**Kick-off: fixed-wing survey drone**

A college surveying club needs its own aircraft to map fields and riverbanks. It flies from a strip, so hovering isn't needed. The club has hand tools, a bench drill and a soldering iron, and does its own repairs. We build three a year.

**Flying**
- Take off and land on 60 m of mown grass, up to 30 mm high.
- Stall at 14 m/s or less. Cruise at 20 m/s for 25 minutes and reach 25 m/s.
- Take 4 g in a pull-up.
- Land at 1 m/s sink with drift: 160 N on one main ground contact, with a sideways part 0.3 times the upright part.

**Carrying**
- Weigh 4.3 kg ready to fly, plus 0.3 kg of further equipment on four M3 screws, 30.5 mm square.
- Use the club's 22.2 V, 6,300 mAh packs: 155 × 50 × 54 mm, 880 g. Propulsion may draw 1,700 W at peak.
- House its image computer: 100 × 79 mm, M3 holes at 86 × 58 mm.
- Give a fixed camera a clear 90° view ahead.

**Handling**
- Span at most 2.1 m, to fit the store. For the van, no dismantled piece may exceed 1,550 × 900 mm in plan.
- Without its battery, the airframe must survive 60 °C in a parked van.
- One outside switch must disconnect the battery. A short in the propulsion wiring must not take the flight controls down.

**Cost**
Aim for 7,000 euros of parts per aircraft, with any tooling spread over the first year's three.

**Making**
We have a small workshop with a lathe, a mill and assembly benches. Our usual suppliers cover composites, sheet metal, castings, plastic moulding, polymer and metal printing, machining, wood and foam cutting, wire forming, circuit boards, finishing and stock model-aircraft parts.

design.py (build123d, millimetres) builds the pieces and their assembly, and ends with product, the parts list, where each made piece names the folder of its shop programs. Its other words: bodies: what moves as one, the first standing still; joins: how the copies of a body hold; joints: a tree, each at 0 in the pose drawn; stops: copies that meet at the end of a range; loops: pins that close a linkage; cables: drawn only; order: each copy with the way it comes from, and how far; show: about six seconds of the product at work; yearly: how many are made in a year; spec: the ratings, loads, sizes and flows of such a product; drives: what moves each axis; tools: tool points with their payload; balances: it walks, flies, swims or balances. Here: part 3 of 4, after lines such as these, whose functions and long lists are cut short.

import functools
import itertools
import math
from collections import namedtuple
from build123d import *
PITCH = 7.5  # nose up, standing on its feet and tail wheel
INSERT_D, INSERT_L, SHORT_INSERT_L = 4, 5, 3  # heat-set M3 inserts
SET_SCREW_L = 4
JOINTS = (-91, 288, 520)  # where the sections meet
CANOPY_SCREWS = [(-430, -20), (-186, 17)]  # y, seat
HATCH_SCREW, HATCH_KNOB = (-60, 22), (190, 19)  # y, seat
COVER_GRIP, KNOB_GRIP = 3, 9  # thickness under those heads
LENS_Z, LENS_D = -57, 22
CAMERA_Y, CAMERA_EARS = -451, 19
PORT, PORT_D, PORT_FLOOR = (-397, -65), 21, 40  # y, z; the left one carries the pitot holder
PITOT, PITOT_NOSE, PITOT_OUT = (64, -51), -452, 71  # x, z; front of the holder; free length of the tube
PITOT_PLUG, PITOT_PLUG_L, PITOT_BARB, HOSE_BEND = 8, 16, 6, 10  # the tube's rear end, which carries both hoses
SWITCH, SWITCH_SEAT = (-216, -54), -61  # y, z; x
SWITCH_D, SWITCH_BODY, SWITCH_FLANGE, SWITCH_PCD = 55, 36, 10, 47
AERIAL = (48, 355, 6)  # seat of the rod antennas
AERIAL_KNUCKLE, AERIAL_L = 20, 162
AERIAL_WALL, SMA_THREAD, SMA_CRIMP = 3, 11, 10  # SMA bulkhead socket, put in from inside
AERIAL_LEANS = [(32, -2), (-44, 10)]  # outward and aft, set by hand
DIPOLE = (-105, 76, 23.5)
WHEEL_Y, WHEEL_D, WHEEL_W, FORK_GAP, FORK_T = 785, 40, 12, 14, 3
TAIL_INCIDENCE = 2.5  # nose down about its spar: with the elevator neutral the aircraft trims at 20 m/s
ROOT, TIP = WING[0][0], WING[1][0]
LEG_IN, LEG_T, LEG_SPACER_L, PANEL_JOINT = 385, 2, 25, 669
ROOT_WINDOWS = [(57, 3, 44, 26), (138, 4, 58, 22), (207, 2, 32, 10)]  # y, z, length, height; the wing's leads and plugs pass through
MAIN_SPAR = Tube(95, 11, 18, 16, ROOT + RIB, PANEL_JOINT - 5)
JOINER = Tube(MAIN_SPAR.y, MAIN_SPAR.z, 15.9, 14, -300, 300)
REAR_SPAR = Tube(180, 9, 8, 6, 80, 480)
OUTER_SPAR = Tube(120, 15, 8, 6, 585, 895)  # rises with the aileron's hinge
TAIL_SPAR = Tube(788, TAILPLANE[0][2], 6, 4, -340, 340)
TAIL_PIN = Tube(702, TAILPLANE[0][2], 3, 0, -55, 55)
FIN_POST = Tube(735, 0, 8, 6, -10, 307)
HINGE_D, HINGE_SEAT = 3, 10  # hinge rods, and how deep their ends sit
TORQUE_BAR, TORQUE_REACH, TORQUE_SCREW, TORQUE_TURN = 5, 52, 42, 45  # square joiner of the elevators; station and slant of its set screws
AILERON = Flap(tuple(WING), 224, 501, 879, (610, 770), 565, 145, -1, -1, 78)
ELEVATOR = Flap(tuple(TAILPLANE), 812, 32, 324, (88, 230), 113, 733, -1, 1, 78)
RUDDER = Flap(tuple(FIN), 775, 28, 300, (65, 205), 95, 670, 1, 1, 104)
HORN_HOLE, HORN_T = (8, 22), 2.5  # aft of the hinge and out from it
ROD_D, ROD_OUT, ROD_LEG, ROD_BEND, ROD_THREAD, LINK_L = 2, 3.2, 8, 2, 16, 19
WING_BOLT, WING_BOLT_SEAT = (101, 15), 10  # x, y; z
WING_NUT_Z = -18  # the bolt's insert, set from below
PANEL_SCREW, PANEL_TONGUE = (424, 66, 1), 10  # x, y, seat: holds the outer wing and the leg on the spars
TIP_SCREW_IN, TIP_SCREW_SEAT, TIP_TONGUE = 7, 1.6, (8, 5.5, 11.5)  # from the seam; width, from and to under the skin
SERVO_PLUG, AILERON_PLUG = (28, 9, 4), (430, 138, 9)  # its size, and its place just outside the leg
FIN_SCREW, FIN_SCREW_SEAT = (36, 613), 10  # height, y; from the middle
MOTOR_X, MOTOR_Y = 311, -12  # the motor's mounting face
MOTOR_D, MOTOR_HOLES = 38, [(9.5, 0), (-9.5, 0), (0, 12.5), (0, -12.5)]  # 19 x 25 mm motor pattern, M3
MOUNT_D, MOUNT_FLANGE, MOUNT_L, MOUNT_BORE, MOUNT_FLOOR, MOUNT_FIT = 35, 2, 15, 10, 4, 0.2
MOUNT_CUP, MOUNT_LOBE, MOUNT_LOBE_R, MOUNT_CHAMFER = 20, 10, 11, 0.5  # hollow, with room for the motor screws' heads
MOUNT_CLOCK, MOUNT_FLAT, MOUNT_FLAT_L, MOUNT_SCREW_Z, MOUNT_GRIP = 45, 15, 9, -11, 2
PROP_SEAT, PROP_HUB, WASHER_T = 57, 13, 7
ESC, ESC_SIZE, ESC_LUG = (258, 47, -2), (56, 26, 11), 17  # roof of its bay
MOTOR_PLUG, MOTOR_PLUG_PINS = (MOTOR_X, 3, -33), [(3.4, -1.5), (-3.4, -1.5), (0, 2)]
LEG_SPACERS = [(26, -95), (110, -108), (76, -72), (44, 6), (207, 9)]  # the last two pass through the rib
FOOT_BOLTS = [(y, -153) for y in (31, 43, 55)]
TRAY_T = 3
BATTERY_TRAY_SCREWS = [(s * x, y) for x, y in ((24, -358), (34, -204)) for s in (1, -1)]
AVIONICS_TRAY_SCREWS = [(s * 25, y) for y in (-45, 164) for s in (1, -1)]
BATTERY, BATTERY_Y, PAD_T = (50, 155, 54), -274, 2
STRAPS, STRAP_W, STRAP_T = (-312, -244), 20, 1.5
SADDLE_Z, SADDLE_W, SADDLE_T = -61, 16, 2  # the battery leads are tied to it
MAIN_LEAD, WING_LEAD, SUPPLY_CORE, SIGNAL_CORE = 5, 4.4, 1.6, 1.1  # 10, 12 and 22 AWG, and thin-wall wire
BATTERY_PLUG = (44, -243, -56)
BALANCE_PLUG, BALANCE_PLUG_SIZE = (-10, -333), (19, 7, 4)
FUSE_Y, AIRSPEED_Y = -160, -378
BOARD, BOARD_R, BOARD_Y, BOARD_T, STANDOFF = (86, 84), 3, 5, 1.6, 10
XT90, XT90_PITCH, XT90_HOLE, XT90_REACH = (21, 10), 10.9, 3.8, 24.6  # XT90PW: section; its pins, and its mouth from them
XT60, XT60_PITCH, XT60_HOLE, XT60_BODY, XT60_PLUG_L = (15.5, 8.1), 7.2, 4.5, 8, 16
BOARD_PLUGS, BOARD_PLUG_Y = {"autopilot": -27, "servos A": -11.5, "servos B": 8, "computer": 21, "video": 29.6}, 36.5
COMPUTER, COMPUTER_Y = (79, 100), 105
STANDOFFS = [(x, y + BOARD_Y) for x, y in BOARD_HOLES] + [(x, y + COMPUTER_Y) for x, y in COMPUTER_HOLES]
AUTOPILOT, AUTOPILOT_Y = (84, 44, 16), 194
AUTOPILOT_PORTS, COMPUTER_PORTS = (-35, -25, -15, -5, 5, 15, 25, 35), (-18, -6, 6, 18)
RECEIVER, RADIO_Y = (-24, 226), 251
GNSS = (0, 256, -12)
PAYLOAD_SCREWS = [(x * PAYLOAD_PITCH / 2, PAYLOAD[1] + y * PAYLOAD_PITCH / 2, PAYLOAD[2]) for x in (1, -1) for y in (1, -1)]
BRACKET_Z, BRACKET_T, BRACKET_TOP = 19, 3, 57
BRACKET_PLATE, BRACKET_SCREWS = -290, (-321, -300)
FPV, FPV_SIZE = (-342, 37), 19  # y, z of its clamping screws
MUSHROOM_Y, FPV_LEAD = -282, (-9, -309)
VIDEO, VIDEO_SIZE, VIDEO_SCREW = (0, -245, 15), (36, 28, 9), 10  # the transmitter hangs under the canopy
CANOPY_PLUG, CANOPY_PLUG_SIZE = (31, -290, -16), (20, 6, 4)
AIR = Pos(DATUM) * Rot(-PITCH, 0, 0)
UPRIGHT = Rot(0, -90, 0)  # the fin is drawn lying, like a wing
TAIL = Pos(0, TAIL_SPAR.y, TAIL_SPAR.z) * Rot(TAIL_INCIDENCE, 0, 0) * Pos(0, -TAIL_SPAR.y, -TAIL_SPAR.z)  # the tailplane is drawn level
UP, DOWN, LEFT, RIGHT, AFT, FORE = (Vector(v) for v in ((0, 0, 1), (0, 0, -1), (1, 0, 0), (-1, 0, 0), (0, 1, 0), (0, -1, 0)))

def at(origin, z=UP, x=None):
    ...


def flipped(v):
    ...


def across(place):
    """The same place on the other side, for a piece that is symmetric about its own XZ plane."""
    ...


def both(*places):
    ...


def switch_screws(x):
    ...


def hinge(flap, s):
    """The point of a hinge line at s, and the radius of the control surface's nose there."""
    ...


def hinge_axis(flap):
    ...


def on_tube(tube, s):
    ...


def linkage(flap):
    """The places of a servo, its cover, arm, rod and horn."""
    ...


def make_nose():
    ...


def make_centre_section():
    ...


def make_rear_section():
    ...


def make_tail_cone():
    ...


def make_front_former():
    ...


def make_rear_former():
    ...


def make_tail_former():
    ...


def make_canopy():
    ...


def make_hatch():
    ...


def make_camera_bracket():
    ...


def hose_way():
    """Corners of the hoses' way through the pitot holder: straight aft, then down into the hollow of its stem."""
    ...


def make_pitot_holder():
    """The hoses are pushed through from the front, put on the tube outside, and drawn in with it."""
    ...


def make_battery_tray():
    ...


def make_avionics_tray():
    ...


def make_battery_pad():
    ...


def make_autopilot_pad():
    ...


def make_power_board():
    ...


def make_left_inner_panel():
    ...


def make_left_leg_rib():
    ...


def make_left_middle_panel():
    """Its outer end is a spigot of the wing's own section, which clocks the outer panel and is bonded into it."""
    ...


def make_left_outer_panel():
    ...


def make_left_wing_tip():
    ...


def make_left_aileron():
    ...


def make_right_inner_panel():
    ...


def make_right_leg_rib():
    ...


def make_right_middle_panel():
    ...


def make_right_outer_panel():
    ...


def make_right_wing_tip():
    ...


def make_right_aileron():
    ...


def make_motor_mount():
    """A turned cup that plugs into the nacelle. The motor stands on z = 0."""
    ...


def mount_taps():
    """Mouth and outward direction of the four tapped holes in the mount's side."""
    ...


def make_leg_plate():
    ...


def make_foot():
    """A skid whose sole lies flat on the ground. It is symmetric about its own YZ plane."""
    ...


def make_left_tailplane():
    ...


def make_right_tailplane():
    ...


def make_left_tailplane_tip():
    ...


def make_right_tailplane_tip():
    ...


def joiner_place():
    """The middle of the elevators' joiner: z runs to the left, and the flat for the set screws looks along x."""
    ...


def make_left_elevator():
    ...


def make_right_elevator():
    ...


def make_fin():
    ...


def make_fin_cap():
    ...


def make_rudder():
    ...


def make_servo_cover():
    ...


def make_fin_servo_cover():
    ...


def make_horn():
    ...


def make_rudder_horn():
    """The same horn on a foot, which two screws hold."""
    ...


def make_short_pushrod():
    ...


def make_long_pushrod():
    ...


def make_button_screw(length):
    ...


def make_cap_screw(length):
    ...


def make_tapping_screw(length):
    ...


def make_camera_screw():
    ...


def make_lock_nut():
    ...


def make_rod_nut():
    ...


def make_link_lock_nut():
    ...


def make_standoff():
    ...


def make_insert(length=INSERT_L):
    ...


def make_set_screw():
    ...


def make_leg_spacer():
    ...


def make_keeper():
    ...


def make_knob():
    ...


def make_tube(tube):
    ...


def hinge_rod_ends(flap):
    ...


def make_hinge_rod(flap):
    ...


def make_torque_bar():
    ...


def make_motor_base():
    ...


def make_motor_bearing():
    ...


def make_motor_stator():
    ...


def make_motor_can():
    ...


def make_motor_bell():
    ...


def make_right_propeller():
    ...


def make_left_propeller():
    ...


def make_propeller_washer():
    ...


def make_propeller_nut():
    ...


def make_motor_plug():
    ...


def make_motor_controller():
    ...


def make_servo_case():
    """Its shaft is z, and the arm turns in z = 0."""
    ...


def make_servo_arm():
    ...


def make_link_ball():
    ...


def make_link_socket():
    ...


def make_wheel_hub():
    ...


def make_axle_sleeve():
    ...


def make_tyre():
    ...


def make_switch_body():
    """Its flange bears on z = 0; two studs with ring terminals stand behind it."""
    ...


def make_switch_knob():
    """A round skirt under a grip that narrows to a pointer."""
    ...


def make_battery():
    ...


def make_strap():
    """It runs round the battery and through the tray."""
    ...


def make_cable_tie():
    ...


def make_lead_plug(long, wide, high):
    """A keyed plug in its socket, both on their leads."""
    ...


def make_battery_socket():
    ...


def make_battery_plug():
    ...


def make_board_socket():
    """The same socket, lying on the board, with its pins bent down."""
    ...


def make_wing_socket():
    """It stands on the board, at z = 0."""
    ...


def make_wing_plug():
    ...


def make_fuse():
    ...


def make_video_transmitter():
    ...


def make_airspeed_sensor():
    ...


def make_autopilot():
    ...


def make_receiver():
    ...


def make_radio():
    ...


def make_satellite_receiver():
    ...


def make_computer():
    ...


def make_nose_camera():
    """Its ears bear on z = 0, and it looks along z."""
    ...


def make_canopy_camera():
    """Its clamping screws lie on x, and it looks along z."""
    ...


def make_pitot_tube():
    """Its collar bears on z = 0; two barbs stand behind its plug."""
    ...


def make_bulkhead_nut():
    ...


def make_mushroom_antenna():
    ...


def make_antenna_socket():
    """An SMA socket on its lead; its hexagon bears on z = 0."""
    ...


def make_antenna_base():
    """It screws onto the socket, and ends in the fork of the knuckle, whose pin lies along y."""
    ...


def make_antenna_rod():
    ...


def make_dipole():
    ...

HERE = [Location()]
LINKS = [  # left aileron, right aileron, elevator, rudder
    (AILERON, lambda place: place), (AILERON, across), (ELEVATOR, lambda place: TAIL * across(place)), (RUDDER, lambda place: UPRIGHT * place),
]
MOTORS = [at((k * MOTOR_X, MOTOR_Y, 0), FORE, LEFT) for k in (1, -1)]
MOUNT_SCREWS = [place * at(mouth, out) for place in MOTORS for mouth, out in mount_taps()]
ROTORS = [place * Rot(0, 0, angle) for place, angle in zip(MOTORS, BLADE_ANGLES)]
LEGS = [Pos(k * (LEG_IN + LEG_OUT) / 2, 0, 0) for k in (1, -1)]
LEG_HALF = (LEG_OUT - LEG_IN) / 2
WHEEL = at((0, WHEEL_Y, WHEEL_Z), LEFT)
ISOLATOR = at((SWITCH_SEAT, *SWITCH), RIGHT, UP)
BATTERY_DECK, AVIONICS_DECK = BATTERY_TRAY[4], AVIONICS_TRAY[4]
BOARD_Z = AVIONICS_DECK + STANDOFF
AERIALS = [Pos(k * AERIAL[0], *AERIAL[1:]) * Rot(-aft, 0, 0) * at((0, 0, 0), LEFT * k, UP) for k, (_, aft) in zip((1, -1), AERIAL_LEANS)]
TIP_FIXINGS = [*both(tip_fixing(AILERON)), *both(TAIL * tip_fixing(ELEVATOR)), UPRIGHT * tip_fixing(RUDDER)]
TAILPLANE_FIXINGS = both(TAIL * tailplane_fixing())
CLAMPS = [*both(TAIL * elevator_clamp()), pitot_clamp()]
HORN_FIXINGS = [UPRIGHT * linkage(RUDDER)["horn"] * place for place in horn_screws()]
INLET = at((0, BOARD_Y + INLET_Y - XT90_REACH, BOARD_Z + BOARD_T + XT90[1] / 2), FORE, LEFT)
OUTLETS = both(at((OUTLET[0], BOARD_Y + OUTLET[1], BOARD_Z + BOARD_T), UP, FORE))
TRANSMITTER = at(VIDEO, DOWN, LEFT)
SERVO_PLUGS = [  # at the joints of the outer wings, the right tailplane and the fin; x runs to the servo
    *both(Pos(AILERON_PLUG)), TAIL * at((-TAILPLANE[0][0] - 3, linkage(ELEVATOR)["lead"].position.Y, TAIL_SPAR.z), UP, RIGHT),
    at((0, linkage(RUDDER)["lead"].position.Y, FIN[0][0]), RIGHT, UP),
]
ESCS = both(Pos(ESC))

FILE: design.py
INSERTS = {
    "canopy": [Pos(0, y, z) for y, z in CANOPY_SCREWS],
    "battery tray": [Pos(x, y, BATTERY_DECK - TRAY_T) for x, y in BATTERY_TRAY_SCREWS],
    "switch": [at(p, RIGHT) for p in switch_screws(SWITCH_SEAT)],
    "hatch": [Pos(0, y, z) for y, z in (HATCH_SCREW, HATCH_KNOB)],
    "avionics tray": [Pos(x, y, AVIONICS_DECK - TRAY_T) for x, y in AVIONICS_TRAY_SCREWS],
    "wing": both(at((*WING_BOLT, WING_NUT_Z), DOWN)),
    "bracket": [Pos(0, y, BRACKET_Z) for y in BRACKET_SCREWS],
    "left panel": [at((*PANEL_SCREW[:2], PANEL_SCREW[2] + COVER_GRIP), DOWN)],
    "right panel": [at((-PANEL_SCREW[0], PANEL_SCREW[1], PANEL_SCREW[2] + COVER_GRIP), DOWN)],
    "fin": [at((FIN_SCREW_SEAT, FIN_SCREW[1], FIN_SCREW[0]), LEFT)],
    "payload": [at(p, DOWN) for p in PAYLOAD_SCREWS],
}


def link_places(key, links=LINKS):
    return [side(linkage(flap)[key]) for flap, side in links]


def tube_place(tube):
    return at(on_tube(tube, tube.start), on_tube(tube, tube.end) - on_tube(tube, tube.start), AFT)


def hinge_rod_place(flap):
    return at(hinge(flap, hinge_rod_ends(flap)[0])[0], hinge_axis(flap), AFT)


def aerial_place(side, outward, aft):
    return Pos(side * (AERIAL[0] + AERIAL_KNUCKLE), *AERIAL[1:]) * Rot(-aft, 0, 0) * Rot(0, outward, 0)


def raised(places, by):
    return [place * Pos(0, 0, by) for place in places]


def copies(piece, places=HERE):
    return [AIR * place * piece for place in places]


if __name__ == "__main__":
    assembly = Compound(children=[
        *copies(make_centre_section()),  # Centre section
        *copies(make_nose()),  # Nose
        *copies(make_rear_section()),  # Rear section
        *copies(make_tail_cone()),  # Tail cone
        *copies(make_front_former()),  # Front former
        *copies(make_rear_former()),  # Rear former
        *copies(make_tail_former()),  # Tail former
        *copies(make_canopy()),  # Canopy
        *copies(make_hatch()),  # Hatch
        *copies(make_insert(), [place for places in INSERTS.values() for place in places]),  # Insert
        *copies(make_insert(SHORT_INSERT_L), raised(CLAMPS, SET_SCREW_L - 0.3)),  # Short insert
        *copies(make_set_screw(), raised(CLAMPS, SET_SCREW_L)),  # Set screw
        *copies(make_button_screw(8), raised(INSERTS["canopy"] + INSERTS["hatch"][:1], COVER_GRIP)),  # Cover screw
        *copies(make_knob(), raised(INSERTS["hatch"][1:], KNOB_GRIP)),  # Hatch knob
        *copies(make_tube(JOINER), [tube_place(JOINER)]),  # Wing joiner
        *copies(make_left_inner_panel()),  # Left inner panel
        *copies(make_right_inner_panel()),  # Right inner panel
        *copies(make_left_leg_rib()),  # Left leg rib
        *copies(make_right_leg_rib()),  # Right leg rib
        *copies(make_left_middle_panel()),  # Left middle panel
        *copies(make_right_middle_panel()),  # Right middle panel
        *copies(make_left_outer_panel()),  # Left outer panel
        *copies(make_right_outer_panel()),  # Right outer panel
        *copies(make_left_wing_tip()),  # Left wing tip
        *copies(make_right_wing_tip()),  # Right wing tip
        *copies(make_left_aileron()),  # Left aileron
        *copies(make_right_aileron()),  # Right aileron
        *copies(make_tube(MAIN_SPAR), both(tube_place(MAIN_SPAR))),  # Main spar
        *copies(make_tube(REAR_SPAR), both(tube_place(REAR_SPAR))),  # Rear spar
        *copies(make_tube(OUTER_SPAR), both(tube_place(OUTER_SPAR))),  # Outer spar
        *copies(make_hinge_rod(AILERON), both(hinge_rod_place(AILERON))),  # Aileron hinge rod
        *copies(make_cap_screw(40), both(Pos(*WING_BOLT, WING_BOLT_SEAT))),  # Wing bolt
        *copies(make_button_screw(8), raised(INSERTS["left panel"] + INSERTS["right panel"], COVER_GRIP)),  # Panel screw
        *copies(make_tapping_screw(9.5), raised(TIP_FIXINGS, -TIP_SCREW_SEAT)),  # Tip screw
        *copies(make_lead_plug(*SERVO_PLUG), SERVO_PLUGS),  # Servo plug
        *copies(make_wing_socket(), OUTLETS),  # Wing socket
        *copies(make_wing_plug(), raised(OUTLETS, XT60_BODY)),  # Wing plug
        *copies(make_leg_plate(), [leg * at((x, 0, 0), LEFT, AFT) for leg in LEGS for x in (LEG_HALF - LEG_T, -LEG_HALF)]),  # Leg plate
        *copies(make_leg_spacer(), [leg * at((LEG_T - LEG_HALF, *p), LEFT) for leg in LEGS for p in LEG_SPACERS]),  # Leg spacer
        *copies(make_button_screw(8), [leg * at((k * LEG_HALF, *p), LEFT * k) for leg in LEGS for k in (1, -1) for p in LEG_SPACERS]),  # Leg screw
        *copies(make_foot(), LEGS),  # Foot

        *copies(make_button_screw(35), [leg * at((-LEG_HALF, *p), RIGHT) for leg in LEGS for p in FOOT_BOLTS]),  # Foot bolt
        *copies(make_lock_nut(), [leg * at((LEG_HALF, *p), LEFT, UP) for leg in LEGS for p in FOOT_BOLTS]),  # Foot nut
        *copies(make_motor_mount(), MOTORS),  # Motor mount
        *copies(make_cap_screw(8), raised(MOUNT_SCREWS, MOUNT_GRIP)),  # Mount screw
        *copies(make_cap_screw(8), [place * at((*p, -MOUNT_FLOOR), DOWN) for place in MOTORS for p in MOTOR_HOLES]),  # Motor screw
        *copies(make_motor_base(), MOTORS),  # Motor base
        *copies(make_motor_stator(), MOTORS),  # Motor stator
        *copies(make_motor_bearing(), MOTORS + raised(MOTORS, 30)),  # Motor bearing
        *copies(make_motor_can(), ROTORS),  # Motor can
        *copies(make_motor_bell(), ROTORS[:1]),  # Left motor bell
        *copies(make_motor_bell(), ROTORS[1:]),  # Right motor bell
        *copies(make_left_propeller(), raised(ROTORS[:1], PROP_SEAT)),  # Left propeller
        *copies(make_right_propeller(), raised(ROTORS[1:], PROP_SEAT)),  # Right propeller
        *copies(make_propeller_washer(), raised(ROTORS, PROP_SEAT + PROP_HUB)),  # Propeller washer
        *copies(make_propeller_nut(), raised(ROTORS[:1], PROP_SEAT + PROP_HUB + WASHER_T)),  # Left spinner nut
        *copies(make_propeller_nut(), raised(ROTORS[1:], PROP_SEAT + PROP_HUB + WASHER_T)),  # Right spinner nut
        *copies(make_motor_plug(), both(Pos(MOTOR_PLUG))),  # Motor plug
        *copies(make_motor_controller(), ESCS),  # Motor controller
        *copies(make_tapping_screw(6.5), [place * at((0, k * ESC_LUG, -1.5), DOWN) for place in ESCS for k in (1, -1)]),  # Controller screw
        *copies(make_left_tailplane(), [TAIL]),  # Left tailplane
        *copies(make_right_tailplane(), [TAIL]),  # Right tailplane
        *copies(make_left_tailplane_tip(), [TAIL]),  # Left tailplane tip
        *copies(make_right_tailplane_tip(), [TAIL]),  # Right tailplane tip
        *copies(make_left_elevator(), [TAIL]),  # Left elevator
        *copies(make_right_elevator(), [TAIL]),  # Right elevator
        *copies(make_tube(TAIL_SPAR), [tube_place(TAIL_SPAR)]),  # Tail spar
        *copies(make_tube(TAIL_PIN), [TAIL * tube_place(TAIL_PIN)]),  # Tail pin
        *copies(make_tapping_screw(9.5), raised(TAILPLANE_FIXINGS, -TIP_SCREW_SEAT)),  # Tailplane screw
        *copies(make_torque_bar(), [TAIL * joiner_place()]),  # Elevator joiner
        *copies(make_hinge_rod(ELEVATOR), both(TAIL * hinge_rod_place(ELEVATOR))),  # Elevator hinge rod
        *copies(make_fin(), [UPRIGHT]),  # Fin
        *copies(make_fin_cap(), [UPRIGHT]),  # Fin cap
        *copies(make_rudder(), [UPRIGHT]),  # Rudder
        *copies(make_tube(FIN_POST), [UPRIGHT * tube_place(FIN_POST)]),  # Fin post
        *copies(make_hinge_rod(RUDDER), [UPRIGHT * hinge_rod_place(RUDDER)]),  # Rudder hinge rod
        *copies(make_button_screw(20), [across(INSERTS["fin"][0])]),  # Fin screw
        *copies(make_wheel_hub(), [WHEEL]),  # Wheel hub
        *copies(make_axle_sleeve(), [WHEEL]),  # Axle sleeve
        *copies(make_tyre(), [WHEEL]),  # Tyre
        *copies(make_button_screw(25), raised([across(WHEEL)], FORK_GAP / 2 + FORK_T)),  # Axle
        *copies(make_lock_nut(), raised([WHEEL], FORK_GAP / 2 + FORK_T)),  # Axle nut
        *copies(make_servo_case(), link_places("servo")),  # Servo
        *copies(make_servo_arm(), link_places("arm")),  # Servo arm
        *copies(make_servo_cover(), link_places("cover", LINKS[:3])),  # Servo cover
        *copies(make_tapping_screw(13), [side(place) for flap, side in LINKS[:3] for place in linkage(flap)["screws"]]),  # Servo screw
        *copies(make_fin_servo_cover(), link_places("cover", LINKS[3:])),  # Fin servo cover
        *copies(make_tapping_screw(19), [UPRIGHT * place for place in linkage(RUDDER)["screws"]]),  # Fin servo screw
        *copies(make_horn(), link_places("horn", LINKS[:3])),  # Horn
        *copies(make_rudder_horn(), link_places("horn", LINKS[3:])),  # Rudder horn
        *copies(make_tapping_screw(6.5), HORN_FIXINGS),  # Horn screw
        *copies(make_short_pushrod(), link_places("rod", LINKS[:3])),  # Short pushrod
        *copies(make_long_pushrod(), link_places("rod", LINKS[3:])),  # Long pushrod
        *copies(make_keeper(), link_places("keeper")),  # Keeper
        *copies(make_link_ball(), link_places("ball")),  # Link ball
        *copies(make_link_socket(), link_places("ball")),  # Link socket
        *copies(make_link_lock_nut(), link_places("nut")),  # Link nut
        *copies(make_rod_nut(), link_places("lock")),  # Rod nut
        *copies(make_battery_tray(), [Pos(0, 0, BATTERY_DECK - TRAY_T)]),  # Battery tray
        *copies(make_avionics_tray(), [Pos(0, 0, AVIONICS_DECK - TRAY_T)]),  # Avionics tray
        *copies(make_button_screw(8), raised(INSERTS["battery tray"] + INSERTS["avionics tray"], TRAY_T)),  # Tray screw
        *copies(make_battery_pad(), [Pos(0, BATTERY_Y, BATTERY_DECK)]),  # Battery pad
        *copies(make_battery(), [Pos(0, BATTERY_Y, BATTERY_DECK + PAD_T)]),  # Battery
        *copies(make_strap(), [Pos(0, y, BATTERY_DECK - TRAY_T) for y in STRAPS]),  # Strap
        *copies(make_battery_socket(), [at(BATTERY_PLUG, FORE, UP)]),  # Battery socket
        *copies(make_battery_plug(), [at(BATTERY_PLUG, FORE, UP)]),  # Battery plug
        *copies(make_lead_plug(*BALANCE_PLUG_SIZE), [Pos(*BALANCE_PLUG, BATTERY_DECK + PAD_T + BATTERY[2] + BALANCE_PLUG_SIZE[2] / 2)]),  # Balance plug
        *copies(make_board_socket(), [INLET]),  # Board socket
        *copies(make_battery_plug(), [INLET]),  # Board plug
        *copies(make_cable_tie(), [Pos(0, JOINTS[0] + 7, SADDLE_Z - SADDLE_T)]),  # Cable tie
        *copies(make_fuse(), [Pos(0, FUSE_Y, BATTERY_DECK)]),  # Fuse
        *copies(make_switch_body(), [ISOLATOR]),  # Isolator
        *copies(make_switch_knob(), raised([ISOLATOR], SWITCH_FLANGE)),  # Isolator knob
        *copies(make_button_screw(12), raised(INSERTS["switch"], SWITCH_FLANGE - 3)),  # Isolator screw
        *copies(make_standoff(), [Pos(*p, AVIONICS_DECK) for p in STANDOFFS]),  # Standoff
        *copies(make_button_screw(6), [Pos(*p, BOARD_Z + BOARD_T) for p in STANDOFFS]),  # Board screw
        *copies(make_button_screw(8), [at((*p, AVIONICS_DECK - TRAY_T), DOWN) for p in STANDOFFS]),  # Standoff screw
        *copies(make_power_board(), [Pos(0, BOARD_Y, BOARD_Z)]),  # Power board
        *copies(make_computer(), [Pos(0, COMPUTER_Y, BOARD_Z)]),  # Computer
        *copies(make_autopilot_pad(), [Pos(0, AUTOPILOT_Y, AVIONICS_DECK)]),  # Autopilot pad
        *copies(make_autopilot(), [Pos(0, AUTOPILOT_Y, AVIONICS_DECK + PAD_T)]),  # Autopilot
        *copies(make_receiver(), [Pos(*RECEIVER, AVIONICS_DECK)]),  # Control receiver
        *copies(make_radio(), [Pos(0, RADIO_Y, AVIONICS_DECK)]),  # Telemetry radio
        *copies(make_satellite_receiver(), [Pos(GNSS)]),  # Satellite receiver
        *copies(make_video_transmitter(), [TRANSMITTER]),  # Video transmitter
        *copies(make_tapping_screw(16), [TRANSMITTER * Pos(0, k * VIDEO_SCREW, VIDEO_SIZE[2]) for k in (1, -1)]),  # Transmitter screw
        *copies(make_lead_plug(*CANOPY_PLUG_SIZE), [at(CANOPY_PLUG, UP, AFT)]),  # Canopy plug
        *copies(make_airspeed_sensor(), [Pos(0, AIRSPEED_Y, BATTERY_DECK)]),  # Airspeed sensor
        *copies(make_pitot_holder()),  # Pitot holder
        *copies(make_pitot_tube(), [at((PITOT[0], PITOT_NOSE, PITOT[1]), FORE, LEFT)]),  # Pitot tube
        *copies(make_nose_camera(), [at((0, CAMERA_Y, LENS_Z), FORE, LEFT)]),  # Nose camera
        *copies(make_tapping_screw(6.5), both(at((CAMERA_EARS, CAMERA_Y + 2, LENS_Z), AFT))),  # Nose camera screw
        *copies(make_camera_bracket()),  # Camera bracket
        *copies(make_button_screw(8), raised(INSERTS["bracket"], BRACKET_T)),  # Bracket screw
        *copies(make_canopy_camera(), [at((0, *FPV), FORE, LEFT)]),  # Canopy camera
        *copies(make_camera_screw(), both(at((FPV_SIZE / 2 + 2.5, *FPV), LEFT))),  # Canopy camera screw
        *copies(make_mushroom_antenna(), [Pos(0, MUSHROOM_Y, BRACKET_TOP)]),  # Mushroom antenna
        *copies(make_antenna_socket(), raised(both(at(AERIAL, LEFT, AFT)), -AERIAL_WALL)),  # Antenna socket
        *copies(make_antenna_base(), AERIALS),  # Antenna base
        *copies(make_antenna_rod(), [aerial_place(side, *lean) for side, lean in zip((1, -1), AERIAL_LEANS)]),  # Antenna rod
        *copies(make_bulkhead_nut(), AERIALS + [Pos(0, MUSHROOM_Y, BRACKET_TOP - 4.5)]),  # Bulkhead nut
        *copies(make_dipole(), [Pos(DIPOLE)]),  # Dipole
    ])


# The product's description, in the ground's frame

SILVER, BLACK, CARBON = "#c9ccd3 paint", "#1c1c1e plastic", "#202022 plastic"
BLUE, DARK_BLUE = "#1479c8 paint", "#12408f paint"
MOTOR = "brushless outrunner motor 3122, 500 KV, 6S, 40 A, with M6 propeller adapter, sold as a pair for both senses of turning"
SERVO_UNIT = "wing servo 30 x 10, metal gears, 6 V, 0.45 N m"
ISOLATOR_UNIT = "rotary battery isolator switch 100 A 48 V, with detent"
SIDES = [("Left", 1, LEFT), ("Right", 2, RIGHT)]
CONTROLS = ["left aileron", "right aileron", "elevator", "rudder"]
SUPPLY_LEAD, DATA_LEAD, SERVO_LEAD = ("black", "red"), ("black", "red", "yellow", "green"), ("brown", "red", "orange")
THROWS = [20, 20, 20, 25]
RODS = ["Short pushrod-1", "Short pushrod-2", "Short pushrod-3", "Long pushrod-1"]
HORNS = ["Horn-1", "Horn-2", "Horn-3", "Rudder horn-1"]
SURFACES = [
    ["Left aileron-1"], ["Right aileron-1"],
    ["Right elevator-1", "Left elevator-1", "Elevator joiner-1", "Short insert-1", "Short insert-2", "Set screw-1", "Set screw-2"], ["Rudder-1", "Horn screw-1", "Horn screw-2"],
]


def spot(point):
    return [round(v, 3) for v in (AIR * Pos(point)).position]


def way(direction):
    return [round(v, 5) for v in Vector(direction).normalized().rotate(Axis.X, -PITCH)]


def axis_of(place):
    return Plane(place).z_dir


def named(piece, first=1, count=1):
    return [f"{piece}-{first + k}" for k in range(count)]


def inserts(group):
    before = list(INSERTS)[: list(INSERTS).index(group)]
    return named("Insert", 1 + sum(len(INSERTS[g]) for g in before), len(INSERTS[group]))


def made(name, material="PA12", finish=SILVER, **more):
    return {name: {"folder": name.lower().replace(" ", "_"), "material": material, "finish": finish, **more}}


def bought(name, material, finish, grams, *threads):
    return {"bought": name, "material": material, "finish": finish, "grams": grams, **({"threads": list(threads)} if threads else {})}


def thread(male, d, start, end, **hand):
    return {"male": male, "d": d, "pitch": {2: 0.4, 3: 0.5, 6: 1, 6.35: 0.706}[d], "from": list(start), "to": list(end), **hand}


def carbon(d, hole, length):
    name = f"carbon fibre tube {d} x {hole}" if hole else f"carbon fibre rod {d}"
    return bought(f"{name}, {length} long", "carbon fibre", CARBON, round(1.55e-3 * math.pi / 4 * (d * d - hole * hole) * length, 1))


def spar(tube):
    return carbon(tube.d, tube.bore, tube.end - tube.start)


def hinge_rod(flap):
    start, end = hinge_rod_ends(flap)
    return carbon(HINGE_D, 0, end - start)


def pivot(name, moves, place, on="airframe", **more):
    return {"name": name, "type": "hinge", "on": on, "moves": moves, "at": spot(place.position), "axis": way(axis_of(place)), **more}


def servo_angle(flap, throw):
    """How far the servo arm turns about the hinge's direction to move its surface by throw."""
    places = linkage(flap)
    hinge_line, shaft = (Axis(places[key].position, hinge_axis(flap)) for key in ("pivot", "arm"))
    eye, crank = places["ball"].position, places["rod"].position
    moved = hinge_line.position + (eye - hinge_line.position).rotate(hinge_line, throw)
    misses = {k / 10: abs((shaft.position + (crank - shaft.position).rotate(shaft, k / 10) - moved).length - (eye - crank).length) for k in range(-600, 601)}
    return min(misses, key=misses.get)


def control_joints(k):
    (flap, side), name = LINKS[k], CONTROLS[k]
    place = {key: side(linkage(flap)[key]) for key in ("pivot", "arm", "rod")}
    sense = -1 if name in ("right aileron", "elevator") else 1  # their links are mirror images
    return [
        pivot(name, name, place["pivot"], range=[-THROWS[k], THROWS[k]]),
        pivot(f"{name} servo", f"{name} arm", place["arm"], range=sorted(sense * servo_angle(flap, t) for t in (-THROWS[k], THROWS[k]))),
        pivot(f"{name} rod", f"{name} rod", place["rod"], on=f"{name} arm", range=[-60, 60]),
    ]


def antenna_joint(side, n, k):
    """The friction knuckle of a rod antenna, from upright to straight out."""
    lean = AERIAL_LEANS[n - 1]
    place = aerial_place(k, *lean) * Rot(-90, 0, 0)
    return pivot(f"{side} antenna", f"{side} antenna", place, range=sorted((-lean[0], 90 * k - lean[0])), holds_by=[f"Antenna base-{n}", f"Antenna rod-{n}"])


def lead(d, finish, *corners):
    """A cable along straight runs, with round bends at the corners between them."""
    corners = [Vector(c) for c in corners]
    runs = [b - a for a, b in zip(corners, corners[1:])]
    tangents = [0, *(math.tan(math.radians(a.get_angle(b)) / 2) for a, b in zip(runs, runs[1:])), 0]
    room = [0.98 * run.length / max(a + b, 0.01) for run, a, b in zip(runs, tangents, tangents[1:])]
    through = [(corners[0], runs[0])]
    for k in range(1, len(runs)):
        reach = tangents[k] * min(room[k - 1], room[k], max(6 * d, 16))
        for point, run in ((corners[k] - runs[k - 1].normalized() * reach, runs[k - 1]), (corners[k] + runs[k].normalized() * reach, runs[k])):
            if (point - through[-1][0]).length > 1.5 and (point - corners[-1]).length > 1.5:
                through.append((point, run))
    through.append((corners[-1], runs[-1]))
    return {"d": d, "finish": f"{finish} rubber", "through": [["airframe", spot(p), way(run)] for p, run in through]}


def cores(finishes, *corners):
    """A lead of several cores that lie side by side."""
    d = SUPPLY_CORE if finishes == SUPPLY_LEAD else SIGNAL_CORE
    return [lead(d, finish, *(Vector(c) + Vector(1, 1, 1) * 0.7 * d * (k - (len(finishes) - 1) / 2) for c in corners)) for k, finish in enumerate(finishes)]


def arch(finishes, start, end, top, *via):
    """A lead that rises from one socket to the height top and drops into another."""
    return cores(finishes, start, (*start[:2], top), *via, (*end[:2], top), end)


def pad(name):
    return BOARD_PLUGS[name], BOARD_PLUG_Y + BOARD_Y, BOARD_Z + BOARD_T


def plug_end(k, end):
    """Where a lead leaves a servo's plug: end 1 toward the servo, -1 toward the autopilot."""
    return (SERVO_PLUGS[k] * Pos(end * SERVO_PLUG[0] / 2, 0, 0)).position


def port(k, row):
    return AUTOPILOT_PORTS[k], AUTOPILOT_Y + 13 * row, AVIONICS_DECK + PAD_T + AUTOPILOT[2] - 3


def computer_port(k):
    return COMPUTER_PORTS[k], COMPUTER_Y - 41, BOARD_Z + 15


def wing_leads(k):
    """A wing's own leads, which pass through its root and are plugged in under the hatch, and the motor's three phases."""
    side = (lambda p: Vector(p)) if k > 0 else flipped
    z, (_, servo_y, servo_z) = ROOT_WINDOWS[0][1], AILERON_PLUG
    esc_in, esc_out, esc_z = ESC[0] - ESC_SIZE[0] / 2, ESC[0] + ESC_SIZE[0] / 2, ESC[2] - 5
    servo, throttle = linkage(AILERON)["lead"].position, Vector(port(6 if k > 0 else 1, -1))
    minus, plus = (side((OUTLETS[0] * Pos(end * XT60_PITCH / 2, 0, XT60_BODY + XT60_PLUG_L)).position) for end in (1, -1))
    leads = []
    for d, finish, y, start, top in (
        (WING_LEAD, "black", 41, minus, -6), (WING_LEAD, "red", 47, plus, -20), (SIGNAL_CORE, "black", 53, throttle + LEFT, -20), (SIGNAL_CORE, "white", 55, throttle + RIGHT, -21.5),
    ):
        leads.append(lead(d, finish, start, (start.X, start.Y, top), *map(side, [(42, y, max(top, z - 6) - 5 * (finish == "red")), (80, y, z), (ROOT + 35, y, z), (esc_in - 30, y, esc_z), (esc_in, y, esc_z)])))
    start = port(7 if k > 0 else 0, -1)
    leads += cores(SERVO_LEAD, start, (*start[:2], -24), *map(side, [(42, servo_y, z - 8), (75, servo_y, z), (LEG_IN - 60, servo_y, z), (LEG_IN - 20, servo_y, servo_z), plug_end(0, -1)]))
    # The servo's lead lies in a loop: it is plugged and unplugged with the outer wing drawn 100 mm off the leg.
    leads += cores(SERVO_LEAD, *map(side, [plug_end(0, 1), (460, servo_y, servo_z), (478, servo_y, 17), (508, servo_y, 17), (508, 163, 13), (452, 163, 9), (452, 147, 3), (492, 147, 4), servo + RIGHT * 20, servo]))
    for finish, y, (dx, dz) in zip(("red", "blue", "black"), (55, 41, 48), MOTOR_PLUG_PINS):
        x, low = MOTOR_X + dx, MOTOR_PLUG[2] + dz
        leads.append(lead(3, finish, *map(side, [(esc_out, y, esc_z), (esc_out + 14, y, esc_z), (esc_out + 17, y - 3, low), (x, 22, low), (x, MOTOR_PLUG[1] + 6, low)])))
        leads.append(lead(3, finish, *map(side, [(x, MOTOR_PLUG[1] - 6, low), (x, MOTOR_Y - 5, low), (x, MOTOR_Y - 5, -MOTOR_D / 2)])))
    return leads


def tail_leads():
    """Extensions that are laid as the fuselage is bonded. Each ends in a loop, which lets its plug come out when tailplane or fin is drawn off."""
    elevator_servo, rudder_servo = (place.position for place in link_places("lead")[2:])
    elevator_plug, rudder_plug = plug_end(2, -1), plug_end(3, -1)
    return [
        *cores(SERVO_LEAD, port(3, 1), (*port(3, 1)[:2], -36), (-8, 520, -44), (-8, 660, -44), (-8, 660, -32), (-8, 600, -32), (-8, 600, -20), (-6, 715, -20), (-4, elevator_plug.Y, elevator_plug.Z), elevator_plug),
        *cores(SERVO_LEAD, plug_end(2, 1), plug_end(2, 1) + RIGHT * 6, elevator_servo + LEFT * 12, elevator_servo),
        *cores(SERVO_LEAD, port(4, 1), (*port(4, 1)[:2], -36), (8, 520, -40), (8, 650, -40), (8, 650, -28), (8, 595, -28), (8, 595, -16), (0, rudder_plug.Y, -12), rudder_plug),
        *cores(SERVO_LEAD, plug_end(3, 1), plug_end(3, 1) + UP * 4, rudder_servo + DOWN * 8, rudder_servo),
    ]


def canopy_leads():
    """Camera, antenna and transmitter come off with the canopy. Only their supply is unplugged, on a lead that lies in a loop beside the battery."""
    (x, y, z), reach = CANOPY_PLUG, CANOPY_PLUG_SIZE[0] / 2
    camera, coax, supply = ((k, VIDEO[1], VIDEO[2] - VIDEO_SIZE[2] + 3) for k in (-10, 0, 10))
    return [
        *cores(["blue"] * 3, (-4, FPV[0] + 13, FPV[1] + 5), (*FPV_LEAD, FPV[1] + 5), (*FPV_LEAD, -8), (*camera[:2], -8), camera),
        lead(2, "black", (0, MUSHROOM_Y, BRACKET_TOP - 7), (0, MUSHROOM_Y, -10), (*coax[:2], -10), coax),
        *cores(SUPPLY_LEAD, supply, (*supply[:2], z), (x, y + 32, z), (x, y + reach, z)),
        *cores(SUPPLY_LEAD, (x, y - reach, z), (x, y - 50, z), (x + 14, y - 50, z - 8), (x + 14, JOINTS[0], -27), (*pad("video")[:2], -27), pad("video")),
    ]


def cables():
    (plug_x, plug_y, plug_z), battery_front, battery_top = BATTERY_PLUG, BATTERY_Y - BATTERY[1] / 2, BATTERY_DECK + PAD_T + BATTERY[2]
    fuse_z, stud, (balance_x, balance_y) = BATTERY_DECK + 9, (SWITCH_SEAT + 18, SWITCH[0] + 13), BALANCE_PLUG
    airspeed = lambda x: (x, AIRSPEED_Y, BATTERY_DECK + 7)
    plus, minus = ((INLET * Pos(k * XT90_PITCH / 2, 0, 16)).position for k in (-1, 1))
    mouth, corner, stem = hose_way()
    return [
        *(lead(MAIN_LEAD, finish, (6, battery_front, plug_z + dz), (6, battery_front - 20, plug_z + dz), (plug_x, battery_front - 20, plug_z + dz), (plug_x, plug_y - 16, plug_z + dz)) for finish, dz in (("red", -5.5), ("black", 5.5))),
        lead(SIGNAL_CORE, "white", *((balance_x, y, battery_top + z) for y, z in ((battery_front, -9), (battery_front - 8, -9), (battery_front - 8, 2), (balance_y - BALANCE_PLUG_SIZE[1] / 2, 2)))),  # flat, seven cores
        lead(MAIN_LEAD, "red", (plug_x, plug_y + 21, plug_z - 5.5), (plug_x, plug_y + 35, plug_z - 5.5), (plug_x + 2, FUSE_Y, fuse_z), (22, FUSE_Y, fuse_z)),
        lead(MAIN_LEAD, "red", (-22, FUSE_Y, fuse_z), (stud[0], FUSE_Y, fuse_z), (stud[0], stud[1] + 9, SWITCH[1] - 10), (*stud, SWITCH[1] - 10)),
        lead(MAIN_LEAD, "red", (*stud, SWITCH[1] + 10), (stud[0], -165, SWITCH[1] + 10), (plus.X, -120, plus.Z), plus),
        lead(MAIN_LEAD, "black", (plug_x, plug_y + 21, plug_z + 5.5), (plug_x, -165, plug_z + 5.5), (minus.X, -120, minus.Z), minus),
        *wing_leads(1), *wing_leads(-1), *tail_leads(), *canopy_leads(),
        *arch(DATA_LEAD, pad("autopilot"), port(2, -1), -26), *arch(SUPPLY_LEAD, pad("servos A"), port(3, -1), -28), *arch(SUPPLY_LEAD, pad("servos B"), port(4, -1), -28),
        *arch(SUPPLY_LEAD, pad("computer"), computer_port(3), -34), *arch(("black", "white", "yellow"), computer_port(1), port(5, -1), -32),
        *arch(DATA_LEAD, airspeed(-6), port(0, 1), -20, (-38, -355, -20), (-38, -120, -18), (-16, -60, -16), (-16, 150, -16)),
        *cores(DATA_LEAD, (0, CAMERA_Y + 16, LENS_Z), (0, CAMERA_Y + 34, LENS_Z), (-32, -375, -27), (-32, -120, -26), (*computer_port(0)[:2], -22), computer_port(0)),
        *arch(DATA_LEAD, (RECEIVER[0] + 6, RECEIVER[1], AVIONICS_DECK + 3), port(1, 1), -46),
        *arch(DATA_LEAD, (-10, RADIO_Y - 6, AVIONICS_DECK + 10), port(2, 1), -42),
        *cores(DATA_LEAD, port(5, 1), (*port(5, 1)[:2], GNSS[2] + 5), (7, GNSS[1] - 21.9, GNSS[2] + 5)),
        *(lead(2, "black", (k * 20, RADIO_Y + 15, AVIONICS_DECK + 7), (k * 20, 305, AVIONICS_DECK + 7), (k * 16, AERIAL[1], AERIAL[2]), (k * (AERIAL[0] - AERIAL_WALL - SMA_CRIMP), *AERIAL[1:])) for k in (1, -1)),
        lead(1.5, "black", (RECEIVER[0] - 6, RECEIVER[1], AVIONICS_DECK + 3), (RECEIVER[0] - 6, RECEIVER[1], -16), (-44, DIPOLE[1], -12), (DIPOLE[0], DIPOLE[1], 4), DIPOLE),
        *(
            lead(2.5, "white", mouth + Vector(k, PITOT_PLUG_L + PITOT_BARB), corner + LEFT * k, (stem.X - 2 + k, stem.Y, PORT[1] - k), (PORT_FLOOR - 14, PORT[0], PORT[1] - k), (x, AIRSPEED_Y, PORT[1] - k), airspeed(x))
            for x, k in ((3, -1.8), (7.5, 1.8))
        ),
    ]


def put(names, direction=None, travel=30):
    step = {"put": [names] if isinstance(names, str) else names}
    return step if direction is None else {**step, "from": way(direction), "travel": travel}


def path(name, *moves):
    return {"put": [name], "path": [[round(v * Vector(move).length, 2) for v in way(move)] for move in moves]}


def group(name, *steps):
    return {"group": name, "steps": list(steps)}


def control_steps(k):
    """Horn, servo, cover and pushrod of one control surface."""
    n, link = k + 1, f"{CONTROLS[k]} link"
    cover, screws = ("Fin servo cover-1", named("Fin servo screw", 1, 2)) if LINKS[k][0] is RUDDER else (f"Servo cover-{n}", named("Servo screw", 2 * k + 1, 2))
    out, normal, along, run = (axis_of(link_places("horn")[k]), axis_of(link_places("cover")[k]), axis_of(link_places("rod")[k]), Plane(link_places("rod")[k]).x_dir)
    return [
        put(HORNS[k], out), *[put(named("Horn screw", 1, 2), axis_of(HORN_FIXINGS[0]))] * (LINKS[k][0] is RUDDER), put([f"Servo-{n}", f"Servo arm-{n}"], normal, 40), put(cover, normal), put(screws, normal),
        group(link, put(RODS[k]), put(f"Rod nut-{n}", run), put([f"Link socket-{n}", f"Link ball-{n}"], run)), put(f"@{link}", along, 12),
        put(f"Link nut-{n}", -along, 8), put(f"Keeper-{n}", -along, 8),
    ]


def wing_steps(side, n, out):
    rise = axis_of(both(hinge_rod_place(AILERON))[n - 1])
    spacers, screws = named("Leg spacer", 5 * n - 4, 5), named("Leg screw", 10 * n - 9, 10)
    return [
        group(
            f"{side} leg", put(f"{side} leg rib-1"), put(spacers[3:], out), put(f"Leg plate-{2 * n}", RIGHT), put(screws[8:], RIGHT),
            put(spacers[:3], LEFT), put(screws[5:8], RIGHT), put(f"Foot-{n}", LEFT), put(f"Leg plate-{2 * n - 1}", LEFT), put(screws[:5], LEFT),
            put(named("Foot bolt", 3 * n - 2, 3), RIGHT, 45), put(named("Foot nut", 3 * n - 2, 3), LEFT),
        ),
        group(
            f"{side} motor", put(f"Motor mount-{n}"),
            put([f"Motor {part}-{n}" for part in ("base", "stator", "bearing", "can")] + [f"Motor bearing-{n + 2}", f"{side} motor bell-1"], FORE), put(named("Motor screw", 4 * n - 3, 4), AFT),
        ),
        group(f"{side} tip", put(f"{side} wing tip-1"), put(f"Aileron hinge rod-{n}", -rise)),
        group(
            f"{side} outer wing", put(f"{side} middle panel-1"), put(f"Outer spar-{n}", rise, 100), put(f"{side} outer panel-1", rise, 240),
            put(f"{side} aileron-1", AFT), put(f"@{side} tip", rise, 410), put(f"Tip screw-{n}", axis_of(TIP_FIXINGS[n - 1])), *control_steps(n - 1),
        ),
        group(
            f"{side} wing", put(f"{side} inner panel-1"), put(inserts(f"{side.lower()} panel"), DOWN), put(f"Main spar-{n}", out, 280), put(f"Rear spar-{n}", out, 320),
            put(f"@{side} leg", out, 300), put(f"Servo plug-{n}", out), put(f"@{side} outer wing", out, 270), put(f"Panel screw-{n}", DOWN),
            put(f"Motor controller-{n}", DOWN), put(named("Controller screw", 2 * n - 1, 2), DOWN),
            put(f"@{side} motor", FORE), *(put(f"Mount screw-{k + 1}", axis_of(MOUNT_SCREWS[k])) for k in range(4 * n - 4, 4 * n)), put(f"Motor plug-{n}", DOWN),
        ),
        put(f"@{side} wing", out, 190), put(f"Wing bolt-{n}", UP, 60), put(f"Wing plug-{n}", UP, 90),
    ]


def tail_steps(side, n, out):
    """A tailplane half is finished on the bench, slid onto spar, pin and joiner, and held by two screws."""
    clamp = axis_of(CLAMPS[n - 1])
    return [
        group(f"{side} tail tip", put(f"{side} tailplane tip-1"), put(f"Elevator hinge rod-{n}", -out)),
        group(f"{side} elevator", put(f"{side} elevator-1"), put(f"Short insert-{n}", clamp)),
        group(
            f"{side} tail", put(f"{side} tailplane-1"), put(f"@{side} elevator", AFT.rotate(Axis.X, TAIL_INCIDENCE)), put(f"@{side} tail tip", out, 270),
            put(f"Tip screw-{n + 2}", axis_of(TIP_FIXINGS[n + 1])), *control_steps(2) * (side == "Right"),
        ),
        put(f"@{side} tail", out, 320), put(f"Tailplane screw-{n}", axis_of(TAILPLANE_FIXINGS[n - 1]), 15), put(f"Set screw-{n}", clamp, 10),
    ]


def order():
    return [
        put("Centre section-1"), put(inserts("hatch"), UP), put(inserts("avionics tray"), UP, 20), put(inserts("wing") + inserts("payload"), DOWN),
        put("Wing joiner-1", LEFT, 440), put("Dipole-1", UP),
        group("avionics deck", put("Avionics tray-1"), put(named("Standoff", 1, 8), UP), put(named("Standoff screw", 1, 8), DOWN), put("Autopilot pad-1", UP)),
        path("@avionics deck", UP * 4, FORE * 380), put(named("Tray screw", 5, 4), UP, 20),
        group("battery deck", put("Battery tray-1"), put("Battery pad-1", UP)),
        group("pitot", put("Pitot holder-1"), put("Short insert-3", DOWN), put("Pitot tube-1", FORE), put("Set screw-3", DOWN)),
        group(
            "nose", put("Nose-1"), put(inserts("canopy"), UP), put(inserts("battery tray"), UP, 20), put(inserts("switch"), RIGHT),
            path("@battery deck", UP * 3, AFT * 320), put(named("Tray screw", 1, 4), UP, 20), put("@pitot", LEFT),
        ),
        put("Front former-1", FORE), put("@nose", FORE), put("Rear former-1", AFT, 70),
        group("rear", put("Rear section-1"), *(step for _, n, out in SIDES for step in (put(f"Antenna socket-{n}", -out, 25), put(f"Bulkhead nut-{n}", out, 15)))),
        put("@rear", AFT), put("Tail former-1", AFT), put("Tail cone-1", AFT),
        # The electronics go in, and come out again, by the hatch and the canopy of the bonded fuselage.
        path("Satellite receiver-1", UP * 1, FORE * 110, UP * 60), path("Telemetry radio-1", UP * 14, FORE * 245, UP * 110), path("Control receiver-1", UP * 14, FORE * 220, UP * 110),
        path("Autopilot-1", UP * 12, FORE * 190, UP * 110), path("Computer-1", UP * 3, FORE * 97, UP * 110), put(named("Board screw", 5, 4), UP, 110),
        group("board", put("Power board-1"), put(["Board socket-1", *named("Wing socket", 1, 2)], UP)),
        path("@board", UP * 3, FORE * 7, UP * 110), put(named("Board screw", 1, 4), UP, 110),
        path("Nose camera-1", AFT * 80, UP * 110), put(named("Nose camera screw", 1, 2), AFT, 20), put("Airspeed sensor-1", UP, 120),
        path("Fuse-1", UP * 3, FORE * 115, UP * 120), path("Battery socket-1", FORE * 40, UP * 100), path("Board plug-1", FORE * 11, UP * 12, FORE * 190, UP * 100),
        put(["Isolator-1", "Isolator knob-1"], RIGHT, 40), put(named("Isolator screw", 1, 3), RIGHT), {"put": ["Cable tie-1"], "in_place": "tied"},
        group("wheel", put(["Wheel hub-1", "Tyre-1"]), put("Axle sleeve-1", LEFT)), put("@wheel", DOWN, 40), put("Axle-1", RIGHT), put("Axle nut-1", LEFT, 10),
        put("Tail spar-1", LEFT, 390), put("Tail pin-1", LEFT, 100), put("Elevator joiner-1", LEFT, 100), put("Servo plug-3", RIGHT), put("Servo plug-4", UP),
        *(step for side in SIDES for step in tail_steps(*side)),
        group("fin top", put("Fin cap-1"), put("Rudder hinge rod-1", DOWN)),
        group("fin", put("Fin-1"), put(inserts("fin"), LEFT), put("Fin post-1", DOWN, 290), put("Rudder-1", AFT), put("@fin top", UP, 300), put("Tip screw-5", LEFT), *control_steps(3)),
        put("@fin", UP, 50), put("Fin screw-1", RIGHT),
        *(step for side in SIDES for step in wing_steps(*side)),
        path("Battery-1", UP * 1, FORE * 4, UP * 130), {"put": named("Strap", 1, 2), "in_place": "tied"}, put("Battery plug-1", FORE, 15), put(["Balance plug-1", "Canopy plug-1"], UP, 70),
        group(
            "canopy", put("Canopy-1"), put(inserts("bracket"), UP), put("Camera bracket-1", UP), put(named("Bracket screw", 1, 2), UP), put("Canopy camera-1", UP),
            *(put(f"Canopy camera screw-{n}", out) for _, n, out in SIDES), put("Mushroom antenna-1", UP), put("Bulkhead nut-3", DOWN, 10),
            put("Video transmitter-1", DOWN), put(named("Transmitter screw", 1, 2), DOWN),
        ),
        put("@canopy", UP, 60), put("Hatch-1", UP), put([*named("Cover screw", 1, 3), "Hatch knob-1"], UP),
        *(put([f"Antenna base-{n}", f"Antenna rod-{n}"], out) for _, n, out in SIDES),
        put(["Left propeller-1", "Right propeller-1"], FORE, 40), put(named("Propeller washer", 1, 2), FORE), put(["Left spinner nut-1", "Right spinner nut-1"], FORE),
    ]

def joins():
    bonded = [
        ("Front former-1", "Nose-1", "Centre section-1"), ("Rear former-1", "Centre section-1", "Rear section-1"), ("Tail former-1", "Rear section-1", "Tail cone-1"),
        ("Centre section-1", "Wing joiner-1", "Dipole-1"), ("Nose-1", "Pitot holder-1", "Battery socket-1"),
        ("Battery tray-1", "Battery pad-1"), ("Avionics tray-1", "Autopilot pad-1"),
        ("Fin post-1", "Fin-1"), ("Fin cap-1", "Rudder hinge rod-1"),
        *((surface[0], horn) for surface, horn in zip(SURFACES[:3], HORNS)),
    ]
    for side, n, _ in SIDES:
        bonded += [
            (f"{side} inner panel-1", f"Main spar-{n}"),
            (f"{side} outer panel-1", f"Outer spar-{n}", f"{side} middle panel-1"), (f"{side} middle panel-1", f"Outer spar-{n}"), (f"{side} wing tip-1", f"Aileron hinge rod-{n}"),
            (f"{side} tailplane tip-1", f"Elevator hinge rod-{n}"),
        ]
    taped = [
        ("Rear former-1", "Satellite receiver-1"), ("Battery tray-1", "Fuse-1", "Airspeed sensor-1"),
        ("Avionics tray-1", "Control receiver-1", "Telemetry radio-1"), ("Autopilot pad-1", "Autopilot-1"),
    ]
    hosts = {
        "canopy": "Nose-1", "battery tray": "Nose-1", "switch": "Nose-1", "hatch": "Centre section-1", "avionics tray": "Centre section-1", "wing": "Centre section-1",
        "bracket": "Canopy-1", "left panel": "Left inner panel-1", "right panel": "Right inner panel-1", "fin": "Fin-1", "payload": "Centre section-1",
    }
    return [
        *([first, other, "glue"] for first, *others in bonded + taped for other in others),
        *([insert, host, "press"] for name, host in hosts.items() for insert in inserts(name)),
        *([f"Short insert-{k + 1}", host, "press"] for k, host in enumerate(("Left elevator-1", "Right elevator-1", "Pitot holder-1"))),
        *([socket, "Power board-1", "solder"] for socket in ("Board socket-1", *named("Wing socket", 1, 2))),
        *([f"Keeper-{k + 1}", rod, "clamp"] for k, rod in enumerate(RODS)),
        *([strap, held, "tie"] for strap in named("Strap", 1, 2) for held in ("Battery-1", "Battery tray-1")),
        ["Cable tie-1", "Front former-1", "tie"],
    ]


product = {
    "name": "Twin-motor fixed-wing drone",
    "yearly": 3,
    "pieces": {
        **{key: entry for name in ("Centre section", "Nose", "Rear section", "Tail cone", "Fin", "Fin cap", "Servo cover", "Fin servo cover") for key, entry in made(name).items()},
        **{key: entry for side, _, _ in SIDES for name in ("inner panel", "leg rib", "middle panel", "outer panel", "wing tip", "aileron", "tailplane", "tailplane tip", "elevator") for key, entry in made(f"{side} {name}").items()},
        **{key: entry for name in ("Front former", "Rear former", "Tail former") for key, entry in made(name, finish="white plastic").items()},
        **{key: entry for name in ("Canopy", "Hatch", "Rudder") for key, entry in made(name, finish="#25262b paint").items()},
        **{key: entry for name in ("Camera bracket", "Pitot holder", "Horn", "Rudder horn", "Foot") for key, entry in made(name, finish="#1c1c1e paint").items()},
        **made("Leg plate", "carbon fibre", CARBON),
        **made("Motor mount", "aluminium 6061-T6", "aluminium", threads=[thread(False, 3, p, p - out * (MOUNT_FLAT - MOUNT_CUP / 2)) for p, out in mount_taps()]),
        # Drawn wire: a stalled servo's 28 N gives 195 MPa inside the bend, half its yield strength.
        **made("Short pushrod", "bolt steel 23MnB4", "zinc steel", threads=[thread(True, 2, (AILERON.rod - ROD_THREAD, 0, 0), (AILERON.rod, 0, 0))]),
        **made("Long pushrod", "bolt steel 23MnB4", "zinc steel", threads=[thread(True, 2, (RUDDER.rod - ROD_THREAD, 0, 0), (RUDDER.rod, 0, 0))]),
        **made("Battery tray", "plywood", "plywood"),
        **made("Avionics tray", "plywood", "plywood"),
        **made("Battery pad", "foam", "black foam"),
        **made("Autopilot pad", "foam", "black foam"),
        **made("Power board", "FR4", "green"),
        "Wing joiner": spar(JOINER),  # a 16 mm telescoping tube, sold ground to slide in the main spar
        "Main spar": spar(MAIN_SPAR), "Rear spar": spar(REAR_SPAR), "Outer spar": spar(OUTER_SPAR),
        "Tail spar": spar(TAIL_SPAR), "Tail pin": spar(TAIL_PIN), "Fin post": spar(FIN_POST),
        "Aileron hinge rod": hinge_rod(AILERON), "Elevator hinge rod": hinge_rod(ELEVATOR), "Rudder hinge rod": hinge_rod(RUDDER),
        "Elevator joiner": bought(f"square carbon fibre bar 5 x 5, {2 * TORQUE_REACH} long", "carbon fibre", CARBON, 4),
        # Screws that go into metal are set with medium threadlocker; nuts on bolts have nylon inserts.
        "Insert": {"bought": "INSERT M3x5"}, "Short insert": {"bought": "INSERT M3x3"}, "Set screw": {"bought": "ISO4026 M3x4"},
        **{name: {"bought": "ISO7380 M3x8", "finish": "blackened steel"} for name in ("Cover screw", "Leg screw", "Bracket screw")},
        **{name: {"bought": "ISO7380 M3x8"} for name in ("Tray screw", "Standoff screw", "Panel screw")},
        "Board screw": {"bought": "ISO7380 M3x6"}, "Isolator screw": {"bought": "ISO7380 M3x12", "finish": "blackened steel"},
        "Fin screw": {"bought": "ISO7380 M3x20", "finish": "stainless steel"}, "Axle": {"bought": "ISO7380 M3x25"}, "Foot bolt": {"bought": "ISO7380 M3x35", "finish": "stainless steel"},
        "Motor screw": {"bought": "ISO4762 M3x8"}, "Mount screw": {"bought": "ISO4762 M3x8", "finish": "stainless steel"},
        "Wing bolt": {"bought": "ISO4762 M3x40", "finish": "stainless steel"}, "Canopy camera screw": {"bought": "ISO7045 M2x6", "finish": "blackened steel"},
        "Controller screw": {"bought": "TAPPING 2.2x6.5"}, "Nose camera screw": {"bought": "TAPPING 2.2x6.5"}, "Tip screw": {"bought": "TAPPING 2.2x9.5"},
        "Tailplane screw": {"bought": "TAPPING 2.2x9.5"}, "Horn screw": {"bought": "TAPPING 2.2x6.5"}, "Transmitter screw": {"bought": "TAPPING 2.2x16"},
        "Servo screw": {"bought": "TAPPING 2.2x13"}, "Fin servo screw": {"bought": "TAPPING 2.2x19"},
        "Foot nut": {"bought": "ISO10511 M3"}, "Axle nut": {"bought": "ISO10511 M3"}, "Link nut": {"bought": "ISO10511 M2"}, "Rod nut": {"bought": "ISO4032 M2"},
        "Hatch knob": bought("knurled thumb screw M3 x 14, head 19", "PA6", "dark grey plastic", 3, thread(True, 3, (0, 0, 0), (0, 0, -KNOB_GRIP - INSERT_L))),
        "Leg spacer": bought("aluminium round spacer M3 x 25, threaded, outside 6", "aluminium", "black anodised", 1.5, thread(False, 3, (0, 0, 0), (0, 0, LEG_SPACER_L))),
        "Standoff": bought("hexagon standoff M3 x 10, female-female, 5.5 across flats, aluminium", "aluminium", "aluminium", 0.5, thread(False, 3, (0, 0, 0), (0, 0, STANDOFF))),
        "Keeper": bought("push-on retaining clip for 2 mm rod, toothed spring steel", "spring steel", "blackened steel", 0.1),
        "Axle sleeve": bought("brass spacer 4 x 3.1 x 14", "brass", "brass", 0.6),
        "Servo plug": bought("three-pole servo plug and socket, keyed, on the servo's cable", "PA6", BLACK, 1),
        "Canopy plug": bought("two-pole JST RCY plug and socket 3 A, keyed, on the transmitter's cable", "PA6", "red plastic", 1),
        "Cable tie": bought("cable tie 2.5 x 100", "PA6", BLACK, 0.3),
        "Link ball": bought("ball link M2 with ball stud", "steel", "stainless steel", 0.6, thread(True, 2, (0, 0, -ROD_OUT), (0, 0, -ROD_OUT - HORN_T - 3))),
        "Link socket": bought("ball link M2 with ball stud", "PA6", BLACK, 0.4, thread(False, 2, (LINK_L, 0, 0), (5, 0, 0))),
        "Servo": bought(SERVO_UNIT, "PA6-GF30", BLACK, 20), "Servo arm": bought(SERVO_UNIT, "aluminium", "dark grey plastic", 1.5),
        "Motor base": bought(MOTOR, "aluminium 7075", DARK_BLUE, 19, *(thread(False, 3, (*p, 0), (*p, 4.5)) for p in MOTOR_HOLES)),
        "Motor stator": bought(MOTOR, "copper on silicon steel", "copper", 62), "Motor bearing": bought(MOTOR, "bearing steel", "steel", 1.7),
        "Motor can": bought(MOTOR, "steel", "#f0f0f2 paint", 40),
        "Left motor bell": bought(MOTOR, "aluminium and steel", DARK_BLUE, 20, thread(True, 6, (0, 0, PROP_SEAT + PROP_HUB), (0, 0, 88.5), left=True)),
        "Right motor bell": bought(MOTOR, "aluminium and steel", DARK_BLUE, 20, thread(True, 6, (0, 0, PROP_SEAT + PROP_HUB), (0, 0, 88.5))),
        "Left propeller": bought("three-blade propeller 11 x 7, reverse hand", "PA6-GF30", "#2a2a2d plastic", 30),
        "Right propeller": bought("three-blade propeller 11 x 7", "PA6-GF30", "#2a2a2d plastic", 30),
        "Propeller washer": bought("propeller drive washer 6 mm", "aluminium", BLUE, 5),
        "Left spinner nut": bought("spinner nut M6, left-hand thread", "aluminium", BLUE, 9, thread(False, 6, (0, 0, 0), (0, 0, 14), left=True)),
        "Right spinner nut": bought("spinner nut M6", "aluminium", BLUE, 9, thread(False, 6, (0, 0, 0), (0, 0, 14))),
        "Motor plug": bought("three-pole bullet plug 60 A, taped, on the motor's cables", "PA6", "#c4c4c8 plastic", 6),
        "Motor controller": bought("brushless speed controller 60 A, 6S, with heat sink", "aluminium", "dark grey anodised", 42),
        "Wheel hub": bought("model tail wheel 40 x 12, bore 4.2", "PA6", "#c8c6c0 plastic", 5), "Tyre": bought("model tail wheel 40 x 12, bore 4.2", "rubber", "black rubber", 3),
        "Battery": bought("lithium polymer pack 6S 22.2 V 6300 mAh 25C, with balance lead", "lithium polymer cells", "#2b4f9e plastic", 880),
        "Balance plug": bought("seven-pole JST XH plug for the charger, on the pack's cable", "PA6", "white plastic", 0.5),
        "Strap": bought("hook-and-loop battery strap 20 x 300", "fabric", "red fabric", 4),
        "Battery socket": bought("XT90 socket 90 A", "PA6", "yellow plastic", 7), "Battery plug": bought("XT90 plug 90 A", "PA6", "yellow plastic", 8),
        "Board socket": bought("XT90PW board socket 90 A", "brass in PA6", "yellow plastic", 7), "Board plug": bought("XT90 plug 90 A", "PA6", "yellow plastic", 8),
        "Wing socket": bought("XT60 board socket 60 A", "brass in PA6", "yellow plastic", 3.5), "Wing plug": bought("XT60 plug 60 A", "PA6", "yellow plastic", 3.5),
        "Fuse": bought("MIDI fuse 100 A 32 V in its holder", "PA6-GF30", BLACK, 20),
        "Isolator": bought(ISOLATOR_UNIT, "PC", BLACK, 62), "Isolator knob": bought(ISOLATOR_UNIT, "PC", "#e03a36 plastic", 10),
        "Computer": bought("image computer module on carrier, with heat sink and fan, 12 V 15 W", "aluminium", "dark grey anodised", 150),
        "Autopilot": bought("flight controller board in its case, with inertial unit, barometer and two separate servo rails, 5 V 2.5 W", "PC", "#d9732a plastic", 40),
        "Control receiver": bought("radio control receiver 868 MHz, 5 V 0.5 W", "PC", BLACK, 3),
        "Telemetry radio": bought("telemetry radio 2.4 GHz, two antenna ports, 5 V 4 W", "aluminium", "aluminium", 15),
        "Satellite receiver": bought("RTK satellite receiver with compass, 5 V 1 W", "PC", BLACK, 32),
        "Video transmitter": bought("video transmitter 5.8 GHz, 12 V 4 W, with heat sink", "aluminium", "red anodised", 14),
        "Airspeed sensor": bought("differential pressure airspeed sensor, 5 V", "PC", "blue plastic", 4),
